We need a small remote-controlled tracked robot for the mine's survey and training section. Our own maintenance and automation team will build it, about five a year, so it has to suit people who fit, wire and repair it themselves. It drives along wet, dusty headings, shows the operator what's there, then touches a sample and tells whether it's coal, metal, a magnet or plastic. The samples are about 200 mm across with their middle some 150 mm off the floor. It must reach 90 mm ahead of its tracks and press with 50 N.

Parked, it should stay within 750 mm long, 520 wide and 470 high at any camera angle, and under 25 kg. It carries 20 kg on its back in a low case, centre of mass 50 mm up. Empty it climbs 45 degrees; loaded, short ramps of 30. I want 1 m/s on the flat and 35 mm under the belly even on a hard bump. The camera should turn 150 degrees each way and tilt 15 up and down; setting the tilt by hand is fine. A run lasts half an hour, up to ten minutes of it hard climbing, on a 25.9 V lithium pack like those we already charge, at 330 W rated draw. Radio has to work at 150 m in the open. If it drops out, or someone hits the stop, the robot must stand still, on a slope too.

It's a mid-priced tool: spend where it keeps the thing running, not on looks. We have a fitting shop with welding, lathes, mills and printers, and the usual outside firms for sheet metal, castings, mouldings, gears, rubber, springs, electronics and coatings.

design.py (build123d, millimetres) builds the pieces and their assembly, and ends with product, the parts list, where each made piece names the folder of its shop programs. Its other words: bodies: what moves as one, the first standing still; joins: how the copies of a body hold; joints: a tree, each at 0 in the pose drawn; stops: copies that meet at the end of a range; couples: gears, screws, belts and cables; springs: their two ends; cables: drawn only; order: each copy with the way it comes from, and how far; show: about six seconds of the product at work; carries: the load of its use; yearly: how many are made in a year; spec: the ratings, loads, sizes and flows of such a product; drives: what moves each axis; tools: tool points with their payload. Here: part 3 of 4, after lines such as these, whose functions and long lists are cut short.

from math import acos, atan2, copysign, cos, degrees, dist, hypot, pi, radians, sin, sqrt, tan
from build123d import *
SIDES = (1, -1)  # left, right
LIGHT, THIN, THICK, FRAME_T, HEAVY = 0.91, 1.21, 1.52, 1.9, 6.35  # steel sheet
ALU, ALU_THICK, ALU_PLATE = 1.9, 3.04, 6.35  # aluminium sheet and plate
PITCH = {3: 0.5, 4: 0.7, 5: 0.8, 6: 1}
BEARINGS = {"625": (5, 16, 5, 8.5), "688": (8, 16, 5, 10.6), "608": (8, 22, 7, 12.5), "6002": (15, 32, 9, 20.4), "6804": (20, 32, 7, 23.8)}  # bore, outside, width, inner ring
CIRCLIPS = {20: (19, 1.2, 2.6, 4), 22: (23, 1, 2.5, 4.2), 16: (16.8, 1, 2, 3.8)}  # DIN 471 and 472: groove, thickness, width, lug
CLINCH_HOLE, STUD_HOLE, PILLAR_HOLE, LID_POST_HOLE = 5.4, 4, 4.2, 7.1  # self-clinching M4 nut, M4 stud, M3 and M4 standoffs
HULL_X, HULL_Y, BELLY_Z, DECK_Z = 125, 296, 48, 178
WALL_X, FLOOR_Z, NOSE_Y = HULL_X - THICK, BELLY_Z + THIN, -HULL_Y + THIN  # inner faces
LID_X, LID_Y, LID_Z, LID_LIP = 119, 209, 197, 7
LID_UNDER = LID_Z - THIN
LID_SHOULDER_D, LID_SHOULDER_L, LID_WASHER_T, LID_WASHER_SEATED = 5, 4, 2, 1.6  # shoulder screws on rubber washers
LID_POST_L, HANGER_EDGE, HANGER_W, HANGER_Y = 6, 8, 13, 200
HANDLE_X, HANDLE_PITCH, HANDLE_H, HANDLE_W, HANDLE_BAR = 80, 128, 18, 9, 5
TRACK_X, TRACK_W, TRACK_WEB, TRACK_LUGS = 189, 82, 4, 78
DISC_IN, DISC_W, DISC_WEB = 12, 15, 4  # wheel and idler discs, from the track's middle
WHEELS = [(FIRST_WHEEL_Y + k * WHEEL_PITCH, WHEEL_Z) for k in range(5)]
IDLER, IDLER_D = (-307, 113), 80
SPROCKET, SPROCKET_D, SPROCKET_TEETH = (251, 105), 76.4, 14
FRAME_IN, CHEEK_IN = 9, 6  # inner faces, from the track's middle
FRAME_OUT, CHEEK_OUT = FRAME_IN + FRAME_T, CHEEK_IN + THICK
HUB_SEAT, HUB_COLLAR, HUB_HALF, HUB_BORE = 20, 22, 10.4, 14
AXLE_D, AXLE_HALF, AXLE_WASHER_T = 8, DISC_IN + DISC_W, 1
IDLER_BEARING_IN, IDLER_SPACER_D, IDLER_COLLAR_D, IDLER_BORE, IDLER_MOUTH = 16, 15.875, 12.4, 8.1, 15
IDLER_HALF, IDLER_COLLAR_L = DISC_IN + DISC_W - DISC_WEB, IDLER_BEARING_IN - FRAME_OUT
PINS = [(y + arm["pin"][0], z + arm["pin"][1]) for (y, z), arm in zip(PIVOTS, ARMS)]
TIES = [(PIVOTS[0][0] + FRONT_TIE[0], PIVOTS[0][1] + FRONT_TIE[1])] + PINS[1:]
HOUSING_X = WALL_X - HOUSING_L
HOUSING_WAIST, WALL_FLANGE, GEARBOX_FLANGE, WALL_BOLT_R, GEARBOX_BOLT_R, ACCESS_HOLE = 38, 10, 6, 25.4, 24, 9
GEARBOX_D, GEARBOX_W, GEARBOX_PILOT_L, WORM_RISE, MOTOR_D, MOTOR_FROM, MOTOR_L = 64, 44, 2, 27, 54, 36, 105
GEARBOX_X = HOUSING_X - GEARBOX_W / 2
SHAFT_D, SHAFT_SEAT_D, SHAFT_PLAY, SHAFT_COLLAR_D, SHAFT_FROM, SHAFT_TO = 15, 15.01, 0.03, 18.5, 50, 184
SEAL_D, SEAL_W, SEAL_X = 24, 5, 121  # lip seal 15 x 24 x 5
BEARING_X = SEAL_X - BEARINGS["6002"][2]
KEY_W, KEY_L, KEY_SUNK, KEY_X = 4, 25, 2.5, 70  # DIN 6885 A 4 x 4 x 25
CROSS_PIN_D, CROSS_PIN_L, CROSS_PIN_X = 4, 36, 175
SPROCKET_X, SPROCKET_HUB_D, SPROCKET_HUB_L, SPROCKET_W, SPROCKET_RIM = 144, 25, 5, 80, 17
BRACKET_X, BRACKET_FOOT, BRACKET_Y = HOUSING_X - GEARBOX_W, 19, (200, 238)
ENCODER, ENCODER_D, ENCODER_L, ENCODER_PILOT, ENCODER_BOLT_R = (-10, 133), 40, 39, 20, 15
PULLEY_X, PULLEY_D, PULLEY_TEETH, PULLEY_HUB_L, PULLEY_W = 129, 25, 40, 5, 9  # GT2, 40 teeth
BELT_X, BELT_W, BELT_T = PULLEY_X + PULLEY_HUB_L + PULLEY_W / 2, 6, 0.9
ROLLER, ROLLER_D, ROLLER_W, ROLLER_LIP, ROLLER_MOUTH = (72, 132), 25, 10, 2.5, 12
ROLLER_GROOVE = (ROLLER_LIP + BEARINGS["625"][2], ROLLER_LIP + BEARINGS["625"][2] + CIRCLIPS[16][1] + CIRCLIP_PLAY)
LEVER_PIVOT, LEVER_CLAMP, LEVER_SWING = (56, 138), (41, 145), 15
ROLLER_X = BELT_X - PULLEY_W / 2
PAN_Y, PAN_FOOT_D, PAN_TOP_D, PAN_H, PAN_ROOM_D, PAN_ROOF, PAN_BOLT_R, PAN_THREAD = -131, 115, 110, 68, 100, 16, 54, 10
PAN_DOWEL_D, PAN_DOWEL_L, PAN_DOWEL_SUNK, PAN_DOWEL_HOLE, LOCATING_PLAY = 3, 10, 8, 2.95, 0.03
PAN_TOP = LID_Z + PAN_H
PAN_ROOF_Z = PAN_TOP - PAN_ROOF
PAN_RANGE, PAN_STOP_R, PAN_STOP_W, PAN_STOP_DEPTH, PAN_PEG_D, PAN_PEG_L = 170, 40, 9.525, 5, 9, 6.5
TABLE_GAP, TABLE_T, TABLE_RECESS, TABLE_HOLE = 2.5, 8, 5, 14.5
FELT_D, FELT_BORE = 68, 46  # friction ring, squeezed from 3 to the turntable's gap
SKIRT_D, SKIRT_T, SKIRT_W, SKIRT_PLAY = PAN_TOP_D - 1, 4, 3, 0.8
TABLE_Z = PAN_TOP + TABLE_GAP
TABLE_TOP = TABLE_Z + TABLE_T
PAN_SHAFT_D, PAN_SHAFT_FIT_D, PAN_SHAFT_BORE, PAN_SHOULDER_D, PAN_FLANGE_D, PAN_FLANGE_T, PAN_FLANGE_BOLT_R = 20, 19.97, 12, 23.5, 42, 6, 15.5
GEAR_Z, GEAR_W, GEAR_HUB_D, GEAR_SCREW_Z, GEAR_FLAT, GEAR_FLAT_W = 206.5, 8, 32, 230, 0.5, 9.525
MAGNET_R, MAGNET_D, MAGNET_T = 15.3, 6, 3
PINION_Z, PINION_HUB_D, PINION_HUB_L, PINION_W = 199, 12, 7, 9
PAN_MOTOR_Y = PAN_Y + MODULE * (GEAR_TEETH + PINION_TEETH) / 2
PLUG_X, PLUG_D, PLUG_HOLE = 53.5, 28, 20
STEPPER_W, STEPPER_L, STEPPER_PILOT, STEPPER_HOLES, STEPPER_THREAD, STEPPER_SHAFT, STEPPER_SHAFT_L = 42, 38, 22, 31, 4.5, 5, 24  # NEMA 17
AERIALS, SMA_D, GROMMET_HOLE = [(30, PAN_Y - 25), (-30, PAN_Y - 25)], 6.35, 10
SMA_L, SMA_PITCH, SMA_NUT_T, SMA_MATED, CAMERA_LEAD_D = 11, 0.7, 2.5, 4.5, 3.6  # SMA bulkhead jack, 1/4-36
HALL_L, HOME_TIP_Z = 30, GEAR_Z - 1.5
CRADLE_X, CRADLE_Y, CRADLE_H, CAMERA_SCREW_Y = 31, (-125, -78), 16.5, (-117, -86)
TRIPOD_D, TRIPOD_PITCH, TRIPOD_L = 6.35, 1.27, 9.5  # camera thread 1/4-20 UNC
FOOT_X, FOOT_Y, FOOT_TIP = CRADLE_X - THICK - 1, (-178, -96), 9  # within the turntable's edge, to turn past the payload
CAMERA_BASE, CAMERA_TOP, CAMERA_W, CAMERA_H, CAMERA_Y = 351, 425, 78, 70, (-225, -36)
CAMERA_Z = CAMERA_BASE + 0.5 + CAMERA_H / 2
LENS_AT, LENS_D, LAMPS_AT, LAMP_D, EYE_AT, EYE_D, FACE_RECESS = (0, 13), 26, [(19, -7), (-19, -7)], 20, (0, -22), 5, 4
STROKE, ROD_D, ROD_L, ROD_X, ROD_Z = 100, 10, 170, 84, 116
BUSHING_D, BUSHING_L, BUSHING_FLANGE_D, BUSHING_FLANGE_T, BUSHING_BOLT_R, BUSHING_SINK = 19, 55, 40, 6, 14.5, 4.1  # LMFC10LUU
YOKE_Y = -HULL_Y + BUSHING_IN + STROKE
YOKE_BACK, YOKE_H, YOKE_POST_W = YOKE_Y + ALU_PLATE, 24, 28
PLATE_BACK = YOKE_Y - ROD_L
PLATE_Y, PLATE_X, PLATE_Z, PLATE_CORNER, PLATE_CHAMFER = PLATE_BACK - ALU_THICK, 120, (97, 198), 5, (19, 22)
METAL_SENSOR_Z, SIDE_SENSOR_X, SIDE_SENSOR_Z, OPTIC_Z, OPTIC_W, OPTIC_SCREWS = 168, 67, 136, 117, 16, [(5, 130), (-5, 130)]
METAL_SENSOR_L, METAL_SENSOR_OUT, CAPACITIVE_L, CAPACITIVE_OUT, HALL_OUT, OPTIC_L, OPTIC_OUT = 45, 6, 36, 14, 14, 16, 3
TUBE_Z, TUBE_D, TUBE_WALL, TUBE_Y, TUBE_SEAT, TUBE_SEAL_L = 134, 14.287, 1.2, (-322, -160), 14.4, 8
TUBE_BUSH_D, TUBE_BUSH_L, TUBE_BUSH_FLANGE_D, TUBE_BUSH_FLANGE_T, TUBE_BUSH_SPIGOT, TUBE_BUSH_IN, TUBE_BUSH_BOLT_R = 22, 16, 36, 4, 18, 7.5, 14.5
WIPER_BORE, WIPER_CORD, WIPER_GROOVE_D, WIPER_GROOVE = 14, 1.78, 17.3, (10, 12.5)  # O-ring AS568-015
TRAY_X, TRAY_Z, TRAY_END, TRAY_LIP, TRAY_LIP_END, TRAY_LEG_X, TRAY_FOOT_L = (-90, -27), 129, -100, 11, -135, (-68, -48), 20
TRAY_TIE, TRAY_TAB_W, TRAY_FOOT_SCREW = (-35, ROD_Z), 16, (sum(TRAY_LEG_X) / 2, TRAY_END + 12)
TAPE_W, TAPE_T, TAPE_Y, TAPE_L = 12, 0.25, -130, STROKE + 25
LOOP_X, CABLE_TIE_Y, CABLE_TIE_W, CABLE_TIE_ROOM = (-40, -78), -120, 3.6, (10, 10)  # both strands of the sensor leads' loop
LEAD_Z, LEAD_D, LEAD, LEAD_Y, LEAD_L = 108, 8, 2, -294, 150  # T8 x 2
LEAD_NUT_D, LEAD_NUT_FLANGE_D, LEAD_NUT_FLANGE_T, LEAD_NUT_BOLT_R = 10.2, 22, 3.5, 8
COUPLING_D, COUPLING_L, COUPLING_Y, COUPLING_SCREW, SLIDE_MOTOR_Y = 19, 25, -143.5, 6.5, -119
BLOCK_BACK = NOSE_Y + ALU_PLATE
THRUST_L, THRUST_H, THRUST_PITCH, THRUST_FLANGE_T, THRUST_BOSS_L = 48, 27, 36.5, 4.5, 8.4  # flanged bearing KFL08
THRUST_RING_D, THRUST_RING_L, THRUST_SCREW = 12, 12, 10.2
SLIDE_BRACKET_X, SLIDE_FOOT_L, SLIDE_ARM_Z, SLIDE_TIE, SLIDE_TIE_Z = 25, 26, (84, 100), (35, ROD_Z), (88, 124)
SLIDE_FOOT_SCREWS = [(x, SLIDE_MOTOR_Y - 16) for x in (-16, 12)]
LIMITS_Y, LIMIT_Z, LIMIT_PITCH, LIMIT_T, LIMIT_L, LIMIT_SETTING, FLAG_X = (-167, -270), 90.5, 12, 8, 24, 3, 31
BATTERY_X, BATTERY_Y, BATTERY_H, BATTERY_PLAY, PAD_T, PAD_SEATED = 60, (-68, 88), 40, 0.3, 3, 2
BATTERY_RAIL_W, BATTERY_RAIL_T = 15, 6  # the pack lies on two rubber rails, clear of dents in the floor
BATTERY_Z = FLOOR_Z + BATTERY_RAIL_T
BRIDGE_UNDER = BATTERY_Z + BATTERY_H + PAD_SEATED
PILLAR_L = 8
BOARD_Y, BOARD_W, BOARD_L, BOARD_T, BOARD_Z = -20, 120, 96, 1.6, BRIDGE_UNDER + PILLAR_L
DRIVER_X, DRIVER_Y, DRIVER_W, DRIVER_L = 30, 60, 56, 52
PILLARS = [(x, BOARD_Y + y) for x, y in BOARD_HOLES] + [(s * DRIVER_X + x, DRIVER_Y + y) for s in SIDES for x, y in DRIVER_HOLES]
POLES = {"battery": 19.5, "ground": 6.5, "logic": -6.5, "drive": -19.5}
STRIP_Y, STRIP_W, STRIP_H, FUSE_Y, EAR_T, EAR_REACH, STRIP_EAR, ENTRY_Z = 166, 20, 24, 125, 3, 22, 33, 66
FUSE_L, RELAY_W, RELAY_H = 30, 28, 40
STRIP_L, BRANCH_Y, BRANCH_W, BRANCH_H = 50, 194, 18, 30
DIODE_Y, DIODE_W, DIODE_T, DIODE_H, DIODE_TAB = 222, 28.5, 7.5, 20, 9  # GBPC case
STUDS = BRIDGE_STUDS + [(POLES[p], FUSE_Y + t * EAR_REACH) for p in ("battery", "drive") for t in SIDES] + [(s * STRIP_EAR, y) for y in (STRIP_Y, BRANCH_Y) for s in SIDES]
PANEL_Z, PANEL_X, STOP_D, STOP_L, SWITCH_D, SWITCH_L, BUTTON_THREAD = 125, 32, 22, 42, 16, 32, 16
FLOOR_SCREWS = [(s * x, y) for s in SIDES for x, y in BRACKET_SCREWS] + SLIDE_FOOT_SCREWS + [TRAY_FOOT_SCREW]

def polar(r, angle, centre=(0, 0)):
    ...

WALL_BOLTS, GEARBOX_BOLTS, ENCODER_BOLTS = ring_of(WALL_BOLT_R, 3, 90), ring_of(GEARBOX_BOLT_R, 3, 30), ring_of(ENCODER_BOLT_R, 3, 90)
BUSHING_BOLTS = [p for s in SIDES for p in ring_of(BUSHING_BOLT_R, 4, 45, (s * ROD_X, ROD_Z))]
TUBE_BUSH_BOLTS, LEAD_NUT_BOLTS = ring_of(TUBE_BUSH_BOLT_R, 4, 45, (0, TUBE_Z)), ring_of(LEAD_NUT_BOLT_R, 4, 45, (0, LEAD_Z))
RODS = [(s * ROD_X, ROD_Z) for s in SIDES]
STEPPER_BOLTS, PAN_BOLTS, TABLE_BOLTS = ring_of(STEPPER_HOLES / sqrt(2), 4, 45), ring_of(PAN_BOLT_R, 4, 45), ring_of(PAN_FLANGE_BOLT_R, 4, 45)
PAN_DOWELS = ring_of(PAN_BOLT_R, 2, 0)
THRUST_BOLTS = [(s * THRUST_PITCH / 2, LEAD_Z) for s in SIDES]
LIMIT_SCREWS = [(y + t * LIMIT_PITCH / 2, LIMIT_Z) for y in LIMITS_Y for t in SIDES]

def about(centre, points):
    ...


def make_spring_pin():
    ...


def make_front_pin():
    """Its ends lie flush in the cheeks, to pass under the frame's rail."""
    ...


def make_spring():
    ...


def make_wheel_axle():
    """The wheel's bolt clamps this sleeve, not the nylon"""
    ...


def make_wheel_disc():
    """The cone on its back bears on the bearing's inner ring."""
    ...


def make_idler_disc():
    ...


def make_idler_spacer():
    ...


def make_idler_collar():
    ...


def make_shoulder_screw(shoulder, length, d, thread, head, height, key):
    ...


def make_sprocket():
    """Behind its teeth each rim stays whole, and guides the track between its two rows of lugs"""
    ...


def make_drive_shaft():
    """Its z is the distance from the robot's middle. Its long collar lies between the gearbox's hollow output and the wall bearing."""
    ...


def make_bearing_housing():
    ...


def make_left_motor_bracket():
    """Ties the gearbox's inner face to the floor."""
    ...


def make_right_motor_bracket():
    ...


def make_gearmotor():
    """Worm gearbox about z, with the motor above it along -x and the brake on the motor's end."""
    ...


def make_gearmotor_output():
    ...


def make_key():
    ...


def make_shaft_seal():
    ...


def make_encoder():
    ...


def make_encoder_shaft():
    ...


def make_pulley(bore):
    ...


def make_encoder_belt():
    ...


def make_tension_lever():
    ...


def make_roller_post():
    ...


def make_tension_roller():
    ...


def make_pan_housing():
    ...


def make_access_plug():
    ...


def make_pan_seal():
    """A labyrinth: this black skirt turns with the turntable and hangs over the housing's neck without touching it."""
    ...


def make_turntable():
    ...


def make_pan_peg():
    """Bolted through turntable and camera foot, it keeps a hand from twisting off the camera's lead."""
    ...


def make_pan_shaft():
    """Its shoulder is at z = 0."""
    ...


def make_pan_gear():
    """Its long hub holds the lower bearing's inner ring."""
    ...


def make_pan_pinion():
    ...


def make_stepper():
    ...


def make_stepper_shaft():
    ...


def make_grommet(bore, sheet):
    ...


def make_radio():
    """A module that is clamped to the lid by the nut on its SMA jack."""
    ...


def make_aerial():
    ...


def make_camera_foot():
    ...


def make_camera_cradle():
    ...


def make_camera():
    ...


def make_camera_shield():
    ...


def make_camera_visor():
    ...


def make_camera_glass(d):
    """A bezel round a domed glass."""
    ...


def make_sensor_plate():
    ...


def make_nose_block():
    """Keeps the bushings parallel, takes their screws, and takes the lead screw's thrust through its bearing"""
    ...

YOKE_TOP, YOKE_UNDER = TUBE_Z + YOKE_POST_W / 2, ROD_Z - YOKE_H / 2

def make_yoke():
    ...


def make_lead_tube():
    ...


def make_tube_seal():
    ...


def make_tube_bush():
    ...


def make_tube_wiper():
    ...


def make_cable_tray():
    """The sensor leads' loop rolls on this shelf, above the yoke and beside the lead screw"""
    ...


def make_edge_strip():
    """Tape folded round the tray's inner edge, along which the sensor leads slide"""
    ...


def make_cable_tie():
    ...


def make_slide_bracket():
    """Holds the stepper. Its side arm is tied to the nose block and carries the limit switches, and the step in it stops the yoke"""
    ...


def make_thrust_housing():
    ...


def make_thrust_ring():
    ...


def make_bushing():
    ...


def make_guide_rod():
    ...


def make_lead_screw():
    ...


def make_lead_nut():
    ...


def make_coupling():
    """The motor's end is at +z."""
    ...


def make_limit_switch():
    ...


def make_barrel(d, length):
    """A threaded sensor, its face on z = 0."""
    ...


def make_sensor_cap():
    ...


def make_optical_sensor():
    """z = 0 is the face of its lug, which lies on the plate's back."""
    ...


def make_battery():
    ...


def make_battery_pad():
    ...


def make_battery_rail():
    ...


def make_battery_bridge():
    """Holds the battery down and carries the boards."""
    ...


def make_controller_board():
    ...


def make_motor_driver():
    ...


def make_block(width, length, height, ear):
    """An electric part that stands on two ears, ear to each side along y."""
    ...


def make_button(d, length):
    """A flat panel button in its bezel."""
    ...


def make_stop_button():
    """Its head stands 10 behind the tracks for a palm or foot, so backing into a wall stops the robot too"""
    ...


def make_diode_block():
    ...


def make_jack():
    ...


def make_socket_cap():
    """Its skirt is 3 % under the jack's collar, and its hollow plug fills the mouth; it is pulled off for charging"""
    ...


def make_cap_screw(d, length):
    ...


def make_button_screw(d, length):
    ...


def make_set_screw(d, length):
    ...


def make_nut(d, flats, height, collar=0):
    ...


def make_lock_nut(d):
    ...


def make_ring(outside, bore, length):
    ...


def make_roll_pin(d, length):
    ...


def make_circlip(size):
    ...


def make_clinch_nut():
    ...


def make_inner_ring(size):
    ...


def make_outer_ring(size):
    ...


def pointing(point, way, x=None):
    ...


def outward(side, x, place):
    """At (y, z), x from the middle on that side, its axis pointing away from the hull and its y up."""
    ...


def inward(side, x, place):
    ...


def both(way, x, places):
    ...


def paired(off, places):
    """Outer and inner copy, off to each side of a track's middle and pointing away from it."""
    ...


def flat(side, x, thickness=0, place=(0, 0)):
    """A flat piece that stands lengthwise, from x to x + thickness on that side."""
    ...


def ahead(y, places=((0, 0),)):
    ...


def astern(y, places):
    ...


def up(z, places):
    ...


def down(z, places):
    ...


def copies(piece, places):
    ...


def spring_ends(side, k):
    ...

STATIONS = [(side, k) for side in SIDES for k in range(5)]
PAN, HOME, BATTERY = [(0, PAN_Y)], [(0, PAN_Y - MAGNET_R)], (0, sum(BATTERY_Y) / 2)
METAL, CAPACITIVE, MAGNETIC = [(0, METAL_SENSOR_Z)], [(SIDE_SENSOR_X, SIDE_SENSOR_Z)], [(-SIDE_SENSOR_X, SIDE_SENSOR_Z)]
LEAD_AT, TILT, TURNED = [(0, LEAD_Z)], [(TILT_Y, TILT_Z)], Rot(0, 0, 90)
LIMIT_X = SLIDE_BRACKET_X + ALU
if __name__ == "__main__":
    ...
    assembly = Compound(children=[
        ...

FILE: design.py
        *copies(make_spring_pin(), both(outward, TRACK_X, TIES)),  # Spring pin
        *copies(make_front_pin(), both(outward, TRACK_X, PINS[:1])),  # Front pin
        *copies(make_cap_screw(4, 6), paired(CHEEK_OUT, TIES)),  # Cheek screw
        *copies(make_spring(), [pointing(a, Vector(b) - Vector(a), (1, 0, 0)) * TURNED for a, b in (spring_ends(*s) for s in STATIONS)]),  # Spring
        *copies(make_outer_ring("688"), paired(HUB_HALF - BEARINGS["688"][2], WHEELS)),  # Wheel bearing outer
        *copies(make_inner_ring("688"), paired(HUB_HALF - BEARINGS["688"][2], WHEELS)),  # Wheel bearing inner
        *copies(make_wheel_axle(), both(outward, TRACK_X - AXLE_HALF, WHEELS)),  # Wheel axle
        *copies(make_wheel_disc(), paired(DISC_IN, WHEELS)),  # Wheel disc
        *copies(make_ring(10, 5.3, AXLE_WASHER_T), paired(AXLE_HALF, WHEELS)),  # Wheel washer
        *copies(make_cap_screw(5, 65), both(outward, TRACK_X + AXLE_HALF + AXLE_WASHER_T, WHEELS)),  # Wheel screw
        *copies(make_lock_nut(5), both(inward, TRACK_X - AXLE_HALF - AXLE_WASHER_T, WHEELS)),  # Wheel nut
        *copies(make_idler_disc(), paired(DISC_IN, [IDLER])),  # Idler disc
        *copies(make_outer_ring("608"), paired(IDLER_BEARING_IN, [IDLER])),  # Idler bearing outer
        *copies(make_inner_ring("608"), paired(IDLER_BEARING_IN, [IDLER])),  # Idler bearing inner
        *copies(make_circlip(22), paired(IDLER_BEARING_IN - CIRCLIPS[22][1], [IDLER])),  # Idler circlip
        *copies(make_idler_spacer(), both(outward, TRACK_X - FRAME_IN, [IDLER])),  # Idler spacer
        *copies(make_idler_collar(), paired(FRAME_OUT, [IDLER]) + both(inward, TRACK_X - IDLER_HALF, [IDLER])),  # Idler collar
        *copies(make_shoulder_screw(8, 50, 6, 11, 13, 5.5, 4), both(outward, TRACK_X + IDLER_HALF, [IDLER])),  # Idler screw
        *copies(make_ring(12, 6.4, 1.6), both(inward, TRACK_X - IDLER_HALF - IDLER_COLLAR_L, [IDLER])),  # Idler washer
        *copies(make_lock_nut(6), both(inward, TRACK_X - IDLER_HALF - IDLER_COLLAR_L - 1.6, [IDLER])),  # Idler nut

        *copies(make_sprocket(), both(outward, SPROCKET_X, [SPROCKET])),  # Sprocket
        *copies(make_roll_pin(CROSS_PIN_D, CROSS_PIN_L), up(SPROCKET[1] - CROSS_PIN_L / 2, [(s * CROSS_PIN_X, SPROCKET[0]) for s in SIDES])),  # Cross pin
        *copies(make_drive_shaft(), both(outward, 0, [SPROCKET])),  # Drive shaft
        *copies(make_key(), both(outward, KEY_X, [SPROCKET])),  # Key
        *copies(make_bearing_housing(), both(outward, HOUSING_X, [SPROCKET])),  # Bearing housing
        *copies(make_outer_ring("6002"), both(outward, BEARING_X, [SPROCKET])),  # Drive bearing outer
        *copies(make_inner_ring("6002"), both(outward, BEARING_X, [SPROCKET])),  # Drive bearing inner
        *copies(make_shaft_seal(), both(outward, SEAL_X, [SPROCKET])),  # Shaft seal
        *copies(make_gearmotor(), [flat(s, GEARBOX_X, 0, SPROCKET) for s in SIDES]),  # Gearmotor
        *copies(make_gearmotor_output(), both(outward, GEARBOX_X, [SPROCKET])),  # Gearmotor output
        *copies(make_cap_screw(5, 14), both(outward, HOUSING_X + GEARBOX_FLANGE, about(SPROCKET, GEARBOX_BOLTS))),  # Gearbox screw
        *copies(make_cap_screw(6, 12), both(outward, HULL_X, about(SPROCKET, WALL_BOLTS))),  # Housing screw
        make_left_motor_bracket(),  # Left motor bracket-1
        make_right_motor_bracket(),  # Right motor bracket-1
        *copies(make_cap_screw(5, 10), both(inward, BRACKET_X - THIN, about(SPROCKET, GEARBOX_BOLTS))),  # Bracket screw
        *copies(make_clinch_nut(), up(FLOOR_Z + THIN, FLOOR_SCREWS[:4]) + up(FLOOR_Z + ALU, SLIDE_FOOT_SCREWS) + up(FLOOR_Z + THIN, [TRAY_FOOT_SCREW])),  # Clinch nut
        *copies(make_button_screw(4, 6), down(BELLY_Z, FLOOR_SCREWS)),  # Floor screw

        *copies(make_encoder(), both(outward, WALL_X, [ENCODER])),  # Encoder
        *copies(make_encoder_shaft(), both(outward, WALL_X, [ENCODER])),  # Encoder shaft
        *copies(make_button_screw(3, 6), both(outward, HULL_X, about(ENCODER, ENCODER_BOLTS))),  # Encoder screw
        *copies(make_pulley(SHAFT_D), both(outward, PULLEY_X, [SPROCKET])),  # Drive pulley
        *copies(make_pulley(6), both(outward, PULLEY_X, [ENCODER])),  # Encoder pulley
        *copies(make_set_screw(3, 4), [Pos(s * (PULLEY_X + PULLEY_HUB_L / 2), y, z + d / 2 + 4) for s in SIDES for (y, z), d in ((SPROCKET, SHAFT_D - SHAFT_PLAY), (ENCODER, 6))]),  # Pulley screw
        *copies(make_encoder_belt(), [flat(s, BELT_X) for s in SIDES]),  # Encoder belt
        *copies(make_tension_lever(), [flat(s, HULL_X, HEAVY) for s in SIDES]),  # Tension lever
        *copies(make_ring(STUD_HOLE, 0, 15), both(outward, WALL_X, [LEVER_PIVOT, LEVER_CLAMP])),  # Lever stud
        *copies(make_lock_nut(4), both(outward, HULL_X + HEAVY, [LEVER_PIVOT, LEVER_CLAMP])),  # Lever nut
        *copies(make_roller_post(), both(outward, HULL_X + HEAVY, [ROLLER])),  # Roller post
        *copies(make_tension_roller(), both(outward, ROLLER_X, [ROLLER])),  # Tension roller
        *copies(make_outer_ring("625"), both(outward, ROLLER_X + ROLLER_LIP, [ROLLER])),  # Roller bearing outer

        *copies(make_inner_ring("625"), both(outward, ROLLER_X + ROLLER_LIP, [ROLLER])),  # Roller bearing inner
        *copies(make_circlip(16), both(outward, ROLLER_X + ROLLER_GROOVE[0], [ROLLER])),  # Roller circlip
        *copies(make_cap_screw(5, 16), both(outward, ROLLER_X + ROLLER_LIP + BEARINGS["625"][2], [ROLLER])),  # Roller screw

        *copies(make_pan_housing(), up(LID_Z, PAN)),  # Pan housing
        *copies(make_cap_screw(3, 10), down(LID_UNDER, about(PAN[0], PAN_BOLTS))),  # Pan housing screw
        pointing((PLUG_X, PAN_Y, GEAR_SCREW_Z), (1, 0, 0)) * make_access_plug(),  # Access plug-1
        *copies(make_ring(PAN_DOWEL_D, 0, PAN_DOWEL_L), up(LID_Z + PAN_DOWEL_SUNK - PAN_DOWEL_L, about(PAN[0], PAN_DOWELS))),  # Pan dowel
        *copies(make_pan_seal(), up(TABLE_Z - SKIRT_T, PAN)),  # Pan seal
        *copies(make_outer_ring("6804"), up(PAN_TOP - BEARINGS["6804"][2], PAN) + up(PAN_ROOF_Z, PAN)),  # Pan bearing outer
        *copies(make_inner_ring("6804"), up(PAN_TOP - BEARINGS["6804"][2], PAN) + up(PAN_ROOF_Z, PAN)),  # Pan bearing inner
        *copies(make_pan_shaft(), up(PAN_TOP, PAN)),  # Pan shaft
        *copies(make_pan_gear(), up(GEAR_Z, PAN)),  # Pan gear
        pointing((PAN_SHAFT_D / 2 - GEAR_FLAT + 6, PAN_Y, GEAR_SCREW_Z), (1, 0, 0)) * make_set_screw(4, 6),  # Gear screw-1
        *copies(make_ring(MAGNET_D, 0, MAGNET_T), up(GEAR_Z, HOME)),  # Home magnet
        *copies(make_ring(FELT_D, FELT_BORE, TABLE_GAP), up(PAN_TOP, PAN)),  # Friction ring
        *copies(make_turntable(), up(TABLE_Z, PAN)),  # Turntable
        Pos(0, PAN_Y - PAN_STOP_R, TABLE_Z - PAN_PEG_L) * make_pan_peg(),  # Pan peg-1
        Pos(0, PAN_Y - PAN_STOP_R, TABLE_TOP + THICK) * make_button_screw(5, 16),  # Peg screw-1
        *copies(make_cap_screw(3, 10), up(TABLE_TOP + THICK, about(PAN[0], TABLE_BOLTS))),  # Turntable screw
        *copies(make_stepper(), up(LID_UNDER, [(0, PAN_MOTOR_Y)]) + ahead(SLIDE_MOTOR_Y, LEAD_AT)),  # Stepper
        *copies(make_stepper_shaft(), [p * TURNED for p in up(LID_UNDER, [(0, PAN_MOTOR_Y)]) + ahead(SLIDE_MOTOR_Y, LEAD_AT)]),  # Stepper shaft
        *copies(make_button_screw(3, 5), up(LID_Z, about((0, PAN_MOTOR_Y), STEPPER_BOLTS)) + ahead(SLIDE_MOTOR_Y - ALU, about(LEAD_AT[0], STEPPER_BOLTS))),  # Stepper screw
        Pos(0, PAN_MOTOR_Y, PINION_Z + PINION_HUB_L) * TURNED * make_pan_pinion(),  # Pan pinion-1
        *copies(make_set_screw(3, 4), astern(PAN_MOTOR_Y + STEPPER_SHAFT / 2 - 0.5 + 4, [(0, PINION_Z + PINION_HUB_L / 2)])),  # Pinion screw
        *copies(make_grommet(6, THIN), up(LID_Z, PAN)),  # Grommet
        *copies(make_grommet(CAMERA_LEAD_D, THICK), up(TABLE_TOP + THICK, PAN)),  # Camera grommet
        *copies(make_barrel(8, HALL_L), up(HOME_TIP_Z, HOME) + ahead(PLATE_Y - HALL_OUT, MAGNETIC)),  # Hall sensor
        *copies(make_nut(8, 13, 4), up(LID_Z, HOME) + down(LID_UNDER, HOME) + ahead(PLATE_Y, MAGNETIC) + astern(PLATE_BACK, MAGNETIC)),  # Hall sensor nut
        *copies(make_radio(), up(LID_UNDER, AERIALS[:1])),  # Video transmitter
        *copies(make_radio(), up(LID_UNDER, AERIALS[1:])),  # Radio module
        *copies(make_nut(SMA_D, 8, SMA_NUT_T), up(LID_Z, AERIALS)),  # Radio nut
        *copies(make_aerial(), up(LID_UNDER + SMA_L - SMA_MATED, AERIALS)),  # Aerial

        make_camera_foot(),  # Camera foot-1
        make_camera_cradle(),  # Camera cradle-1
        *copies(make_ring(10, 5.3, 1), both(outward, FOOT_X, TILT)),  # Tilt washer
        *copies(make_cap_screw(5, 12), both(outward, CRADLE_X, TILT)),  # Tilt screw
        *copies(make_lock_nut(5), both(inward, FOOT_X - THICK, TILT)),  # Tilt nut
        *copies(make_button_screw(TRIPOD_D, TRIPOD_L), down(CAMERA_BASE - THICK, [(0, y) for y in CAMERA_SCREW_Y])),  # Camera screw
        make_camera(),  # Camera-1
        make_camera_shield(),  # Camera shield-1
        make_camera_visor(),  # Camera visor-1
        *copies(make_camera_glass(LENS_D), ahead(CAMERA_Y[0] + FACE_RECESS, about((0, CAMERA_Z), [LENS_AT]))),  # Camera lens
        *copies(make_camera_glass(LAMP_D), ahead(CAMERA_Y[0] + FACE_RECESS, about((0, CAMERA_Z), LAMPS_AT))),  # Camera lamp
        *copies(make_ring(EYE_D, 0, FACE_RECESS - 0.5), ahead(CAMERA_Y[0] + FACE_RECESS, about((0, CAMERA_Z), [EYE_AT]))),  # Camera light cell

        *copies(make_nose_block(), ahead(BLOCK_BACK)),  # Nose block
        *copies(make_bushing(), ahead(-HULL_Y, RODS)),  # Bushing
        *copies(make_cap_screw(4, 10), ahead(-HULL_Y - BUSHING_FLANGE_T + BUSHING_SINK, BUSHING_BOLTS)),  # Bushing screw
        *copies(make_tube_bush(), ahead(-HULL_Y, [(0, TUBE_Z)])),  # Tube bush
        *copies(make_tube_wiper(), ahead(-HULL_Y - sum(WIPER_GROOVE) / 2, [(0, TUBE_Z)])),  # Tube wiper
        *copies(make_cap_screw(3, 12), ahead(-HULL_Y - TUBE_BUSH_FLANGE_T, TUBE_BUSH_BOLTS)),  # Tube bush screw
        *copies(make_thrust_housing(), astern(BLOCK_BACK, LEAD_AT)),  # Thrust bearing outer
        *copies(make_thrust_ring(), astern(BLOCK_BACK, LEAD_AT)),  # Thrust bearing inner
        *copies(make_cap_screw(4, 10), astern(BLOCK_BACK + THRUST_FLANGE_T, THRUST_BOLTS)),  # Thrust bearing screw
        *copies(make_set_screw(3, 3), [pointing((x * (LEAD_D / 2 + 3), BLOCK_BACK + THRUST_SCREW, LEAD_Z + z * (LEAD_D / 2 + 3)), (x, 0, z)) for x, z in ((0, 1), (-1, 0))]),  # Thrust set screw
        *copies(make_lead_screw(), astern(LEAD_Y, LEAD_AT)),  # Lead screw
        *copies(make_lead_nut(), astern(YOKE_BACK, LEAD_AT)),  # Lead nut
        *copies(make_cap_screw(3, 10), astern(YOKE_BACK + LEAD_NUT_FLANGE_T, LEAD_NUT_BOLTS)),  # Lead nut screw
        *copies(make_coupling(), astern(COUPLING_Y, LEAD_AT)),  # Coupling
        *copies(make_set_screw(4, 6), [Pos(0, COUPLING_Y + t * COUPLING_SCREW, LEAD_Z + r + 6) for t, r in ((-1, LEAD_D / 2), (1, STEPPER_SHAFT / 2 - 0.5))]),  # Coupling screw
        make_slide_bracket(),  # Slide bracket-1
        make_cable_tray(),  # Cable tray-1
        Pos(TRAY_X[1], TAPE_Y, TRAY_Z) * make_edge_strip(),  # Edge strip-1
        *copies(make_cable_tie(), ahead(CABLE_TIE_Y, [(LOOP_X[1], TRAY_Z)])),  # Cable tie
        *copies(make_cap_screw(4, 8), astern(BLOCK_BACK + ALU, [SLIDE_TIE])),  # Tie screw
        *copies(make_cap_screw(4, 6), astern(BLOCK_BACK + THIN, [TRAY_TIE])),  # Tray screw
        *copies(make_limit_switch(), [outward(1, LIMIT_X, (y, LIMIT_Z)) for y in LIMITS_Y]),  # Limit switch
        *copies(make_cap_screw(3, 16), [outward(1, LIMIT_X + LIMIT_T, p) for p in LIMIT_SCREWS]),  # Limit switch screw
        *copies(make_lock_nut(3), [inward(1, SLIDE_BRACKET_X, p) for p in LIMIT_SCREWS]),  # Limit switch nut
        *copies(make_yoke(), ahead(YOKE_BACK)),  # Yoke
        *copies(make_cap_screw(3, 6), down(YOKE_UNDER, [(FLAG_X, YOKE_Y + ALU_PLATE / 2)])),  # Flag screw
        *copies(make_lead_tube(), astern(TUBE_Y[0], [(0, TUBE_Z)])),  # Lead tube
        *copies(make_tube_seal(), astern(TUBE_Y[0], [(0, TUBE_Z)])),  # Tube seal
        Pos(0, YOKE_Y + ALU_PLATE / 2, TUBE_Z + TUBE_D / 2 + 6) * make_set_screw(3, 6),  # Tube screw-1
        *copies(make_guide_rod(), ahead(YOKE_Y, RODS)),  # Guide rod
        *copies(make_cap_screw(4, 14), astern(YOKE_BACK, RODS)),  # Yoke screw
        *copies(make_button_screw(4, 10), ahead(PLATE_Y, RODS)),  # Plate screw
        *copies(make_sensor_plate(), ahead(PLATE_BACK)),  # Sensor plate
        *copies(make_barrel(30, METAL_SENSOR_L), ahead(PLATE_Y - METAL_SENSOR_OUT, METAL)),  # Metal sensor
        *copies(make_sensor_cap(), ahead(PLATE_Y - METAL_SENSOR_OUT, METAL)),  # Metal sensor cap
        *copies(make_nut(30, 36, 5), ahead(PLATE_Y, METAL) + astern(PLATE_BACK, METAL)),  # Metal sensor nut
        *copies(make_barrel(18, CAPACITIVE_L), ahead(PLATE_Y - CAPACITIVE_OUT, CAPACITIVE)),  # Capacitive sensor
        *copies(make_nut(18, 22, 5), ahead(PLATE_Y, CAPACITIVE) + astern(PLATE_BACK, CAPACITIVE)),  # Capacitive sensor nut
        *copies(make_optical_sensor(), ahead(PLATE_BACK, [(0, OPTIC_Z)])),  # Optical sensor
        *copies(make_button_screw(3, 6), ahead(PLATE_Y, OPTIC_SCREWS)),  # Optical sensor screw

        *copies(make_battery_rail(), up(FLOOR_Z, [(s * (BATTERY_X - 4 - BATTERY_RAIL_W / 2), BATTERY[1]) for s in SIDES])),  # Battery rail
        *copies(make_battery(), up(BATTERY_Z, [BATTERY])),  # Battery
        *copies(make_battery_pad(), up(BRIDGE_UNDER - PAD_T, [BATTERY])),  # Battery pad
        make_battery_bridge(),  # Battery bridge-1
        *copies(make_ring(PILLAR_HOLE, 3, PILLAR_L), up(BRIDGE_UNDER, PILLARS)),  # Board pillar
        *copies(make_cap_screw(3, 6), up(BOARD_Z + BOARD_T, PILLARS)),  # Board screw
        Pos(0, BOARD_Y, BOARD_Z) * make_controller_board(),  # Controller board-1
        *copies(make_motor_driver(), up(BOARD_Z, [(s * DRIVER_X, DRIVER_Y) for s in SIDES])),  # Motor driver
        Pos(POLES["battery"], FUSE_Y, FLOOR_Z) * make_block(20, FUSE_L, 26, EAR_REACH),  # Main fuse-1
        Pos(POLES["drive"], FUSE_Y, FLOOR_Z) * make_block(RELAY_W, RELAY_W, RELAY_H, EAR_REACH),  # Power relay-1
        Pos(0, STRIP_Y, FLOOR_Z) * TURNED * make_block(STRIP_W, STRIP_L, STRIP_H, STRIP_EAR),  # Terminal strip-1
        Pos(0, BRANCH_Y, FLOOR_Z) * TURNED * make_block(BRANCH_W, STRIP_L, BRANCH_H, STRIP_EAR),  # Branch fuses-1
        Pos(0, DIODE_Y, FLOOR_Z) * make_diode_block(),  # Diode block-1
        *copies(make_button_screw(4, 16), down(BELLY_Z, [(0, DIODE_Y)])),  # Diode screw
        *copies(make_lock_nut(4), up(FLOOR_Z + DIODE_T, [(0, DIODE_Y)])),  # Diode nut
        *copies(make_stop_button(), astern(HULL_Y, [(0, PANEL_Z)])),  # Stop button
        *copies(make_nut(STOP_D, 27, 5), ahead(HULL_Y - THIN, [(0, PANEL_Z)])),  # Stop button nut
        *copies(make_button(SWITCH_D, SWITCH_L), astern(HULL_Y, [(PANEL_X, PANEL_Z)])),  # Main switch
        *copies(make_nut(SWITCH_D, 19, 4), ahead(HULL_Y - THIN, [(PANEL_X, PANEL_Z)])),  # Main switch nut
        *copies(make_jack(), astern(HULL_Y, [(-PANEL_X, PANEL_Z)])),  # Charging socket
        *copies(make_socket_cap(), astern(HULL_Y, [(-PANEL_X, PANEL_Z)])),  # Socket cap
        *copies(make_nut(8, 13, 4), ahead(HULL_Y - THIN, [(-PANEL_X, PANEL_Z)])),  # Socket nut
    ])


# The product's description. Copies count from the left side, front to rear, outer before inner.


def named(piece, *numbers):
    return [f"{piece}-{n}" for n in numbers]


def each(piece, count, group=0):
    """The copies of a piece that make up one group of that many."""
    return named(piece, *range(group * count + 1, (group + 1) * count + 1))


def made(material, finish):
    return {"material": material, "finish": finish}


def bought(name, finish=None, grams=None, material=None, threads=None):
    return {key: value for key, value in dict(bought=name, finish=finish, grams=grams, material=material, threads=threads).items() if value}


def threads(d, places, start, end, pitch=None, male=False):
    return [{"male": male, "d": d, "pitch": pitch or PITCH[d], "from": [*p, start], "to": [*p, end]} for p in places]


BLUE, GREEN, WHITE, BLACK = "#104e94 paint", "#0b7a5e plastic", "#ecebf0 plastic", "black plastic"
STEEL, STRONG, TURNING, AL_SHEET, AL_BAR, NYLON = "mild steel S235", "structural steel S355", "free-cutting steel 11SMnPb30", "aluminium 5052-H32", "aluminium 6061-T6", "PA6"
AXIS = [(0, 0)]
MADE = {
    **dict.fromkeys(["Belly", "Deck", "Coaming", "Lid", "Lid hanger", "Lid rib", "Case stop"], made(STEEL, BLUE)),
    **dict.fromkeys(["Arm cheek", "Front cheek"], made(STEEL, "#6d6f72 paint")),
    **dict.fromkeys(["Left motor bracket", "Right motor bracket", "Tension lever"], made(STEEL, "zinc steel")),
    **dict.fromkeys(["Camera foot", "Camera cradle"], made(STEEL, "#d9d9de paint")),
    **dict.fromkeys(["Frame spacer", "Spring anchor", "Spring pin", "Front pin", "Wheel axle", "Pan peg"], made(TURNING, "zinc steel")),
    **dict.fromkeys(["Sensor plate", "Nose block", "Yoke", "Slide bracket", "Battery bridge", "Cable tray"], made(AL_SHEET, "aluminium")),
    **dict.fromkeys(["Idler spacer", "Idler collar", "Roller post", "Wheel hub", "Bearing housing", "Pan shaft", "Pan gear"], made(AL_BAR, "aluminium")),
    **dict.fromkeys(["Sprocket", "Idler disc"], made(NYLON, GREEN)),
    **dict.fromkeys(["Wheel disc", "Tension roller", "Tube bush"], made(NYLON, "#77787a plastic")),
    **dict.fromkeys(["Pan housing", "Turntable"], made(NYLON, WHITE)),
    **dict.fromkeys(["Lid gasket", "Battery pad"], made("foam", "black foam")),
    "Hull side": made(STRONG, BLUE),
    "Track frame": made(STRONG, "#6d6f72 paint"),
    "Standoff": made(AL_BAR, BLUE),
    "Pan seal": made("ABS", BLACK),
    "Battery rail": made("rubber EPDM", "black rubber"),
    "Spring": made("spring steel", "blackened steel"),
    "Pivot bush": made("phosphor bronze", "bronze"),
    "Pan pinion": made("brass C360", "brass"),
    "Drive shaft": made("steel C45", "zinc steel"),
    "Lead tube": made("stainless steel 304", "stainless steel"),
    "Controller board": made("FR4", "blue plastic"),
}
STANDARD = {  # screws without a lock nut go in with medium thread locker; the lid's four are tight on their shoulders
    "ISO4762 M3x6": ["Board screw", "Flag screw"], "ISO4762 M3x10": ["Pan housing screw", "Turntable screw", "Lead nut screw"], "ISO4762 M3x12": ["Tube bush screw"], "ISO4762 M3x16": ["Limit switch screw"],
    "ISO4762 M4x6": ["Cheek screw", "Tray screw"], "ISO4762 M4x8": ["Tie screw"], "ISO4762 M4x10": ["Bushing screw", "Thrust bearing screw"], "ISO4762 M4x14": ["Yoke screw"],
    "ISO4762 M5x10": ["Standoff screw", "Bracket screw"], "ISO4762 M5x12": ["Tilt screw"], "ISO4762 M5x14": ["Gearbox screw"], "ISO4762 M5x16": ["Roller screw"],
    "ISO4762 M5x30": ["Frame screw", "Pivot screw"], "ISO4762 M5x65": ["Wheel screw"], "ISO4762 M6x12": ["Housing screw"],
    "ISO7380 M3x5": ["Stepper screw"], "ISO7380 M3x6": ["Encoder screw", "Optical sensor screw"], "ISO7380 M4x6": ["Floor screw"], "ISO7380 M4x16": ["Diode screw"],
    "ISO7380 M4x10": ["Plate screw", "Handle screw"], "ISO7380 M5x16": ["Peg screw"],
    "ISO4026 M3x3": ["Thrust set screw"], "ISO4026 M3x4": ["Pulley screw", "Pinion screw"], "ISO4026 M3x6": ["Tube screw"], "ISO4026 M4x6": ["Gear screw", "Coupling screw"],
    "ISO10511 M3": ["Limit switch nut"], "ISO10511 M4": ["Stud nut", "Lever nut", "Diode nut"], "ISO7040 M5": ["Pivot nut", "Wheel nut", "Tilt nut"], "ISO7040 M6": ["Idler nut"], "ISO4035 M8x1": ["Hall sensor nut", "Socket nut"],
    "ISO7089 M5": ["Wheel washer"], "ISO7089 M6": ["Idler washer"], "ISO2338 3x10": ["Pan dowel"], "ORING 14x1.78": ["Tube wiper"], "NYLON M5": ["Tilt washer"], "MAGNET 6x3": ["Home magnet"],
    "STUD M4x10": ["Stud"], "STUD M4x15": ["Lever stud"], "CLINCH M4": ["Clinch nut"], "STANDOFF M3x8": ["Board pillar"], "STANDOFF M4x6": ["Lid post"], "JACK 5.5x2.1": ["Charging socket"],
    "BEARING 688": ["Wheel bearing outer", "Wheel bearing inner"], "BEARING 608": ["Idler bearing outer", "Idler bearing inner"],
    "BEARING 6002": ["Drive bearing outer", "Drive bearing inner"], "BEARING 625": ["Roller bearing outer", "Roller bearing inner"], "BEARING 6804": ["Pan bearing outer", "Pan bearing inner"],
}
GEARMOTOR = "geared DC motor 24 V 120 W (15 min) 3000 rpm with thermal cut-out, spring-applied brake 0.6 N m 7 W, worm 10:1, hollow output 12 mm on ball bearings, 1.3 kN radial"
ENCODER_UNIT, STEPPER = "incremental rotary encoder E6B2, 600 pulses, 5 V", "stepper motor NEMA 17, 1.5 A, 0.4 N m"
LEAD_SET, CAMERA, METAL_SENSOR = "lead screw T8x2, 150 mm, with flanged nut", "colour bullet camera, 600 TV lines, infrared, 12 V 6 W, IP66", "inductive proximity sensor M30x1.5, 15 mm, 12 V"
THRUST_BEARING = "flanged ball bearing KFL08"
set_screw_hole = lambda d, z, bore, outside, angle=90: [{"male": False, "d": d, "pitch": PITCH[d], "from": [*polar(outside / 2, angle), z], "to": [*polar(bore / 2, angle), z]}]
UNITS = {
    "Track": bought("endless rubber track belt 82 wide, 78 lugs, pitch 18", "black rubber", 890, "rubber NR"),
    "Handle": bought("bow handle, 128 mm centres", "chrome", 22, "aluminium", threads(4, [(0, t * HANDLE_PITCH / 2) for t in SIDES], 0, 9)),
    "Hub circlip": bought("retaining ring DIN 471 20 x 1.2", "blackened steel", 1.3, "spring steel") | {"flexible": True},
    "Idler circlip": bought("retaining ring DIN 472 22 x 1", "blackened steel", 1.1, "spring steel") | {"flexible": True},
    "Roller circlip": bought("retaining ring DIN 472 16 x 1", "blackened steel", 0.6, "spring steel") | {"flexible": True},
    "Idler screw": bought("shoulder screw ISO 7379 8 x 50, M6", "blackened steel", 27, "steel", threads(6, AXIS, -50, -61, male=True)),
    "Cross pin": bought("coiled spring pin ISO 8750 4 x 36", "steel", 2, "steel"),
    "Lid screw": bought("low-head shoulder screw 5 x 4, M4", "blackened steel", 2, "steel", threads(4, AXIS, -LID_SHOULDER_L, -LID_SHOULDER_L - LID_POST_L, male=True)),
    "Lid washer": bought("rubber sealing washer 5 x 9 x 2", "black rubber", 0.1, "rubber EPDM"),
    "Thrust bearing outer": bought(THRUST_BEARING, "zinc steel", 24, "zinc"),
    "Thrust bearing inner": bought(THRUST_BEARING, "steel", 5, "steel", set_screw_hole(3, THRUST_SCREW, LEAD_D, THRUST_RING_D) + set_screw_hole(3, THRUST_SCREW, LEAD_D, THRUST_RING_D, 0)),
    "Camera screw": bought("button head screw 1/4-20 x 3/8", "blackened steel", 3, "steel", threads(TRIPOD_D, AXIS, 0, -TRIPOD_L, TRIPOD_PITCH, True)),
    "Tube seal": bought("cable seal insert, 4 leads of 2.5 to 4.6 mm", "black rubber", 1, "rubber EPDM"),
    "Edge strip": bought("edge strip, self-adhesive polyester tape 12 x 0.25", WHITE, 0.5, "PET") | {"flexible": True},
    "Cable tie": bought("cable tie 3.6 x 100", BLACK, 0.3, "PA6") | {"flexible": True},
    "Case strap": bought("lashing strap 25 x 1000 with cam buckle", BLACK, 60, "PET") | {"flexible": True},
    "Friction ring": bought("felt ring 46 x 68 x 3", "black foam", 1),
    "Key": bought("parallel key DIN 6885 A 4 x 4 x 25", "steel", 3, "steel"),
    "Shaft seal": bought("radial shaft seal 15 x 24 x 5", "black rubber", 3, "rubber NBR"),
    "Gearmotor": bought(GEARMOTOR, "#3c3e42 paint", 1270, None, [h for t in SIDES for h in threads(5, GEARBOX_BOLTS, t * GEARBOX_W / 2, t * (GEARBOX_W / 2 - 10))]),
    "Gearmotor output": bought(GEARMOTOR, "steel", 80, "steel"),
    "Encoder": bought(ENCODER_UNIT, BLACK, 85, None, threads(3, ENCODER_BOLTS, 0, -7)),
    "Encoder shaft": bought(ENCODER_UNIT, "stainless steel", 8, "stainless steel"),
    "Drive pulley": bought("timing pulley GT2, 40 teeth, bore 15", "aluminium", 13, "aluminium", set_screw_hole(3, PULLEY_HUB_L / 2, SHAFT_D, SHAFT_D + 8)),
    "Encoder pulley": bought("timing pulley GT2, 40 teeth, bore 6", "aluminium", 13, "aluminium", set_screw_hole(3, PULLEY_HUB_L / 2, 6, 14)),
    "Encoder belt": bought("timing belt GT2, 6 wide, 608 long", "black rubber", 6, "rubber CR"),
    "Access plug": bought("blanking grommet 20 mm", "black rubber", 3, "rubber EPDM"),
    "Grommet": bought("cable grommet 6 x 10", "black rubber", 1, "rubber EPDM"),
    "Camera grommet": bought("sealing cable grommet 3.5 x 10", "black rubber", 1, "rubber EPDM"),
    "Socket cap": bought("dust cap for DC jack", "black rubber", 1, "rubber EPDM"),
    "Stepper": bought(STEPPER, "#2a2a2c paint", 240, None, threads(3, STEPPER_BOLTS, 0, -STEPPER_THREAD)),
    "Stepper shaft": bought(STEPPER, "steel", 7, "steel"),
    "Hall sensor": bought("Hall proximity sensor M8x1, 12 V", BLACK, 10, None, threads(8, AXIS, 0, -HALL_L, 1, True)),
    "Video transmitter": bought("video transmitter 5.8 GHz, 12 V 3 W, SMA jack", "aluminium", 18, None, threads(SMA_D, AXIS, 0, SMA_L, SMA_PITCH, True)),
    "Radio module": bought("serial radio module 2.4 GHz, 5 V 0.5 W, SMA jack", "aluminium", 10, None, threads(SMA_D, AXIS, 0, SMA_L, SMA_PITCH, True)),
    "Aerial": bought("stub antenna 2.4 and 5.8 GHz, SMA", BLACK, 5, None, threads(SMA_D, AXIS, 0, SMA_MATED, SMA_PITCH)),
    "Radio nut": bought("serrated SMA bulkhead nut 1/4-36", "brass", 0.5, "brass", threads(SMA_D, AXIS, 0, SMA_NUT_T, SMA_PITCH)),
    "Camera": bought(CAMERA, "#f1f0f4 paint", 390, None, threads(TRIPOD_D, [(0, y) for y in CAMERA_SCREW_Y], CAMERA_BASE, CAMERA_BASE + TRIPOD_L, TRIPOD_PITCH)),
    "Camera shield": bought(CAMERA, "#e9ecef paint", 85),
    "Camera visor": bought(CAMERA, BLACK, 8),
    "Camera lens": bought(CAMERA, "#1c1c24 plastic", 4),
    "Camera lamp": bought(CAMERA, "#4a4448 plastic", 2),
    "Camera light cell": bought(CAMERA, BLACK),
    "Bushing": bought("flanged linear ball bushing LMFC10LUU", "steel", 105, "steel"),
    "Guide rod": bought("hardened linear shaft 10 h6 x 170, ends tapped M4", "chrome", 102, "steel", threads(4, AXIS, 0, 10) + threads(4, AXIS, ROD_L, ROD_L - 10)),
    "Lead screw": bought(LEAD_SET, "stainless steel", 48, "stainless steel"),
    "Lead nut": bought(LEAD_SET, "brass", 11, "brass"),
    "Coupling": bought("helical shaft coupling 5 to 8, 19 x 25", "aluminium", 15, "aluminium", set_screw_hole(4, -COUPLING_SCREW, LEAD_D, COUPLING_D) + set_screw_hole(4, COUPLING_SCREW, STEPPER_SHAFT, COUPLING_D)),
    "Limit switch": bought("flat inductive proximity sensor, 4 mm, 12 V", "#d9a520 plastic", 6),
    "Metal sensor": bought(METAL_SENSOR, "chrome", 95, None, threads(30, AXIS, 0, -METAL_SENSOR_L, 1.5, True)),
    "Metal sensor cap": bought(METAL_SENSOR, "#a3cc7a plastic", 7),
    "Metal sensor nut": bought("sensor nut M30x1.5", "chrome", 17, "brass", threads(30, AXIS, 0, 5, 1.5)),
    "Capacitive sensor": bought("capacitive proximity sensor M18x1, 8 mm, 12 V", BLACK, 20, None, threads(18, AXIS, 0, -CAPACITIVE_L, 1, True)),
    "Capacitive sensor nut": bought("sensor nut M18x1", BLACK, 1, "PA6", threads(18, AXIS, 0, 5, 1)),
    "Optical sensor": bought("reflective optical sensor, 12 V", BLACK, 7, None, threads(3, [(x, z - OPTIC_Z) for x, z in OPTIC_SCREWS], 0, -3.5)),
    "Battery": bought("lithium-ion battery pack 25.9 V 9 Ah, 30 A, 40 A peak, with protection board and thermistor", "#2050b0 plastic", 1150),
    "Motor driver": bought("DC servo motor driver 24 V (36 V at most), 15 A, 30 A peak, with encoder input, serial commands and current reading", "#b02020 plastic", 55),
    "Main fuse": bought("fuse holder with blade fuse 30 A", BLACK, 20),
    "Power relay": bought("power relay 40 A, coil 24 V 1.8 W", BLACK, 40),
    "Terminal strip": bought("distribution terminal block, 4 poles, 40 A", "#2e8b57 plastic", 45),
    "Branch fuses": bought("fuse holder, 3 ways, with mini blade fuses 3 A, 5 A and 5 A", BLACK, 25),
    "Diode block": bought("bridge rectifier GBPC3510, 35 A", BLACK, 17),
    "Stop button": bought("emergency stop button 22 mm, mushroom head 32 mm, latching, twist to release, 5 A, IP65", "#c0281e plastic", 35, None, threads(STOP_D, AXIS, 0, -BUTTON_THREAD, 1, True)),
    "Main switch": bought("latching flat push button switch 16 mm, 5 A, IP65", "stainless steel", 16, None, threads(SWITCH_D, AXIS, 0, -BUTTON_THREAD, 1, True)),
    "Main switch nut": bought("panel nut M16x1", "chrome", 3, "brass", threads(SWITCH_D, AXIS, 0, 4, 1)),
    "Stop button nut": bought("panel nut M22x1", BLACK, 2, "PA6", threads(STOP_D, AXIS, 0, 5, 1)),
}
pieces = {name: {"folder": name.lower().replace(" ", "_"), **kind} for name, kind in MADE.items()}
pieces |= {name: {"bought": size} for size, names in STANDARD.items() for name in names} | UNITS

bodies, joins, joints, stops, couples, springs, drives, order = {"hull": []}, [], [], [], [], [], [], []
ACROSS, UP, DOWN, FORE, AFT = [1, 0, 0], [0, 0, 1], [0, 0, -1], [0, -1, 0], [0, 1, 0]


def hinge(name, members, at, axis=ACROSS, on="hull", **more):
    bodies[name] = members
    joints.append({"name": name, "type": "hinge", "on": on, "moves": name, "at": list(at), "axis": axis, **more})


def join(how, firsts, seconds):
    """Pairs two lists; a list of one meets all of the other."""
    count = max(len(firsts), len(seconds))
    joins.extend([firsts[k % len(firsts)], seconds[k % len(seconds)], how] for k in range(count))


def put(members, way=None, travel=40):
    return {"put": members, "from": way, "travel": travel} if way else {"put": members}


def led(members, *path):
    return {"put": members, "path": [list(move) for move in path]}


def group(name, *steps):
    order.append({"group": name, "steps": list(steps)})
    return ["@" + name]


def rings(bearing, *numbers):
    return named(bearing + " outer", *numbers) + named(bearing + " inner", *numbers)


def then(*steps):
    order.extend(steps)


# Hull: TIG-welded at the corners, stitched and seam-sealed along the coaming
# Flanges, studs and screws that pierce hull or lid are bedded in silicone sealant against splashes; it is left out
join("press", each("Stud", len(STUDS)), ["Belly-1"])
for wall in each("Hull side", 2):
    join("weld", [wall], ["Belly-1", "Deck-1"])
join("weld", ["Deck-1"], ["Belly-1"] + each("Coaming", 2))
join("weld", ["Coaming-1"], ["Coaming-2"])
join("press", each("Lever stud", 4), 2 * ["Hull side-1"] + 2 * ["Hull side-2"])
join("press", each("Clinch nut", 7), 2 * ["Left motor bracket-1"] + 2 * ["Right motor bracket-1"] + 2 * ["Slide bracket-1"] + ["Cable tray-1"])
then(put(["Belly-1"]), put(each("Stud", len(STUDS)), DOWN, 15), put(["Hull side-1"], ACROSS), put(["Hull side-2"], [-1, 0, 0]), put(["Deck-1"], UP, 60), put(["Coaming-1"], UP), put(["Coaming-2"], UP))
for n, side in enumerate(SIDES):
    foremost, *others = each("Standoff screw", 10, n)
    then(put(each("Lever stud", 2, n), [-side, 0, 0], 20), put(each("Standoff", 10, n), [side, 0, 0], 20), led([foremost], (-40 * side, 0, 0), (0, 40, 0), (0, 0, 150)), led(others, (-40 * side, 0, 0), (0, 0, 150)))

# Sensor slide
CARRIAGE = ["Yoke-1", "Flag screw-1", "Lead nut-1", *each("Lead nut screw", 4), "Lead tube-1", "Tube seal-1", "Tube screw-1", *each("Yoke screw", 2), *each("Guide rod", 2), *each("Plate screw", 2), "Sensor plate-1",
            "Metal sensor-1", "Metal sensor cap-1", *each("Metal sensor nut", 2), "Capacitive sensor-1", *each("Capacitive sensor nut", 2), "Hall sensor-2", *each("Hall sensor nut", 2, 1),
            "Optical sensor-1", *each("Optical sensor screw", 2)]
bodies["slide"] = CARRIAGE
joints.append({"name": "slide", "type": "slide", "on": "hull", "moves": "slide", "at": [0, YOKE_Y, ROD_Z], "axis": FORE, "range": [0, STROKE]})
stops += [{"joint": "slide", "at": 0, "between": ["Yoke-1", "Slide bracket-1"]}, {"joint": "slide", "at": STROKE, "between": ["Yoke-1", "Bushing-1"]}]

hinge("lead screw", ["Lead screw-1", "Thrust bearing inner-1", *each("Thrust set screw", 2), "Coupling-1", *each("Coupling screw", 2), "Stepper shaft-2"], (0, COUPLING_Y, LEAD_Z), AFT)
couples.append({"follows": "lead screw", "drive": "slide", "ratio": 360 / LEAD, "between": ["Lead screw-1", "Lead nut-1"], "unit": True})
drives.append({"joint": "slide", "by": ["Stepper-2", "Stepper shaft-2"], "rated": 150, "peak": 250, "speed": 20})
join("press", ["Tube seal-1"], ["Lead tube-1"])
join("tie", ["Cable tie-1"], ["Cable tray-1"])
join("glue", ["Edge strip-1"], ["Cable tray-1"])
tray = group("cable tray", put(["Cable tray-1"]), put(["Clinch nut-7"], UP, 8), put(["Edge strip-1"], ACROSS, 10))
bush = group("tube bush", put(["Tube bush-1"]), {"put": ["Tube wiper-1"], "in_place": "threaded"})
yoke = group("yoke", put(["Yoke-1"]), put(["Lead screw-1", "Lead nut-1"], AFT, 140), put(each("Lead nut screw", 4), AFT, 15), put(["Flag screw-1"], DOWN, 10))
stepper = group("slide stepper", put(["Slide bracket-1"]), put(named("Clinch nut", 5, 6), UP, 8), put(["Stepper-2", "Stepper shaft-2"], AFT, 30), put(each("Stepper screw", 4, 1), FORE, 10),
                put(each("Limit switch", 2), ACROSS, 10), put(each("Limit switch screw", 4), ACROSS, 20), put(each("Limit switch nut", 4), [-1, 0, 0], 10))
slide = group("slide drive", put(["Nose block-1"]), put(rings("Thrust bearing", 1), AFT, 10), put(each("Thrust bearing screw", 2), AFT, 15), put(yoke, AFT, 25),
              put(["Thrust set screw-1"], UP, 8), put(["Thrust set screw-2"], [-1, 0, 0], 8), put(["Coupling-1"], AFT, 20), led(stepper, (0, 25, 0), (0, 0, -120)), put(["Tie screw-1"], AFT, 12),
              put(each("Coupling screw", 2), UP, 12), put(["Lead tube-1"], FORE, 140), put(["Tube seal-1"], FORE, 12), put(["Tube screw-1"], UP, 12),
              led(tray, (0, 5, 0), (0, 0, 100)), put(["Tray screw-1"], AFT, 10))
plate = group("sensor plate", put(["Sensor plate-1"]), put(["Optical sensor-1"], AFT, 12), put(each("Optical sensor screw", 2), FORE, 10),
              put(["Metal sensor-1", "Metal sensor cap-1"], AFT, 25), put(["Capacitive sensor-1", "Hall sensor-2"], AFT, 20),
              put(["Metal sensor nut-1", "Capacitive sensor nut-1", "Hall sensor nut-3"], FORE, 25), put(["Metal sensor nut-2", "Capacitive sensor nut-2", "Hall sensor nut-4"], AFT, 45),
              put(each("Guide rod", 2), AFT, 10), put(each("Plate screw", 2), FORE, 15))
then(led(slide, (0, 130, 0), (0, 0, 150)), put(each("Bushing", 2), FORE), put(bush, FORE), put(each("Bushing screw", 8) + each("Tube bush screw", 4), FORE, 20),
     put(named("Floor screw", 5, 6, 7), DOWN, 12), put(plate, FORE, 190), led(each("Yoke screw", 2), (0, 100, 0), (0, 0, 100)), {"put": ["Cable tie-1"], "in_place": "tied"})
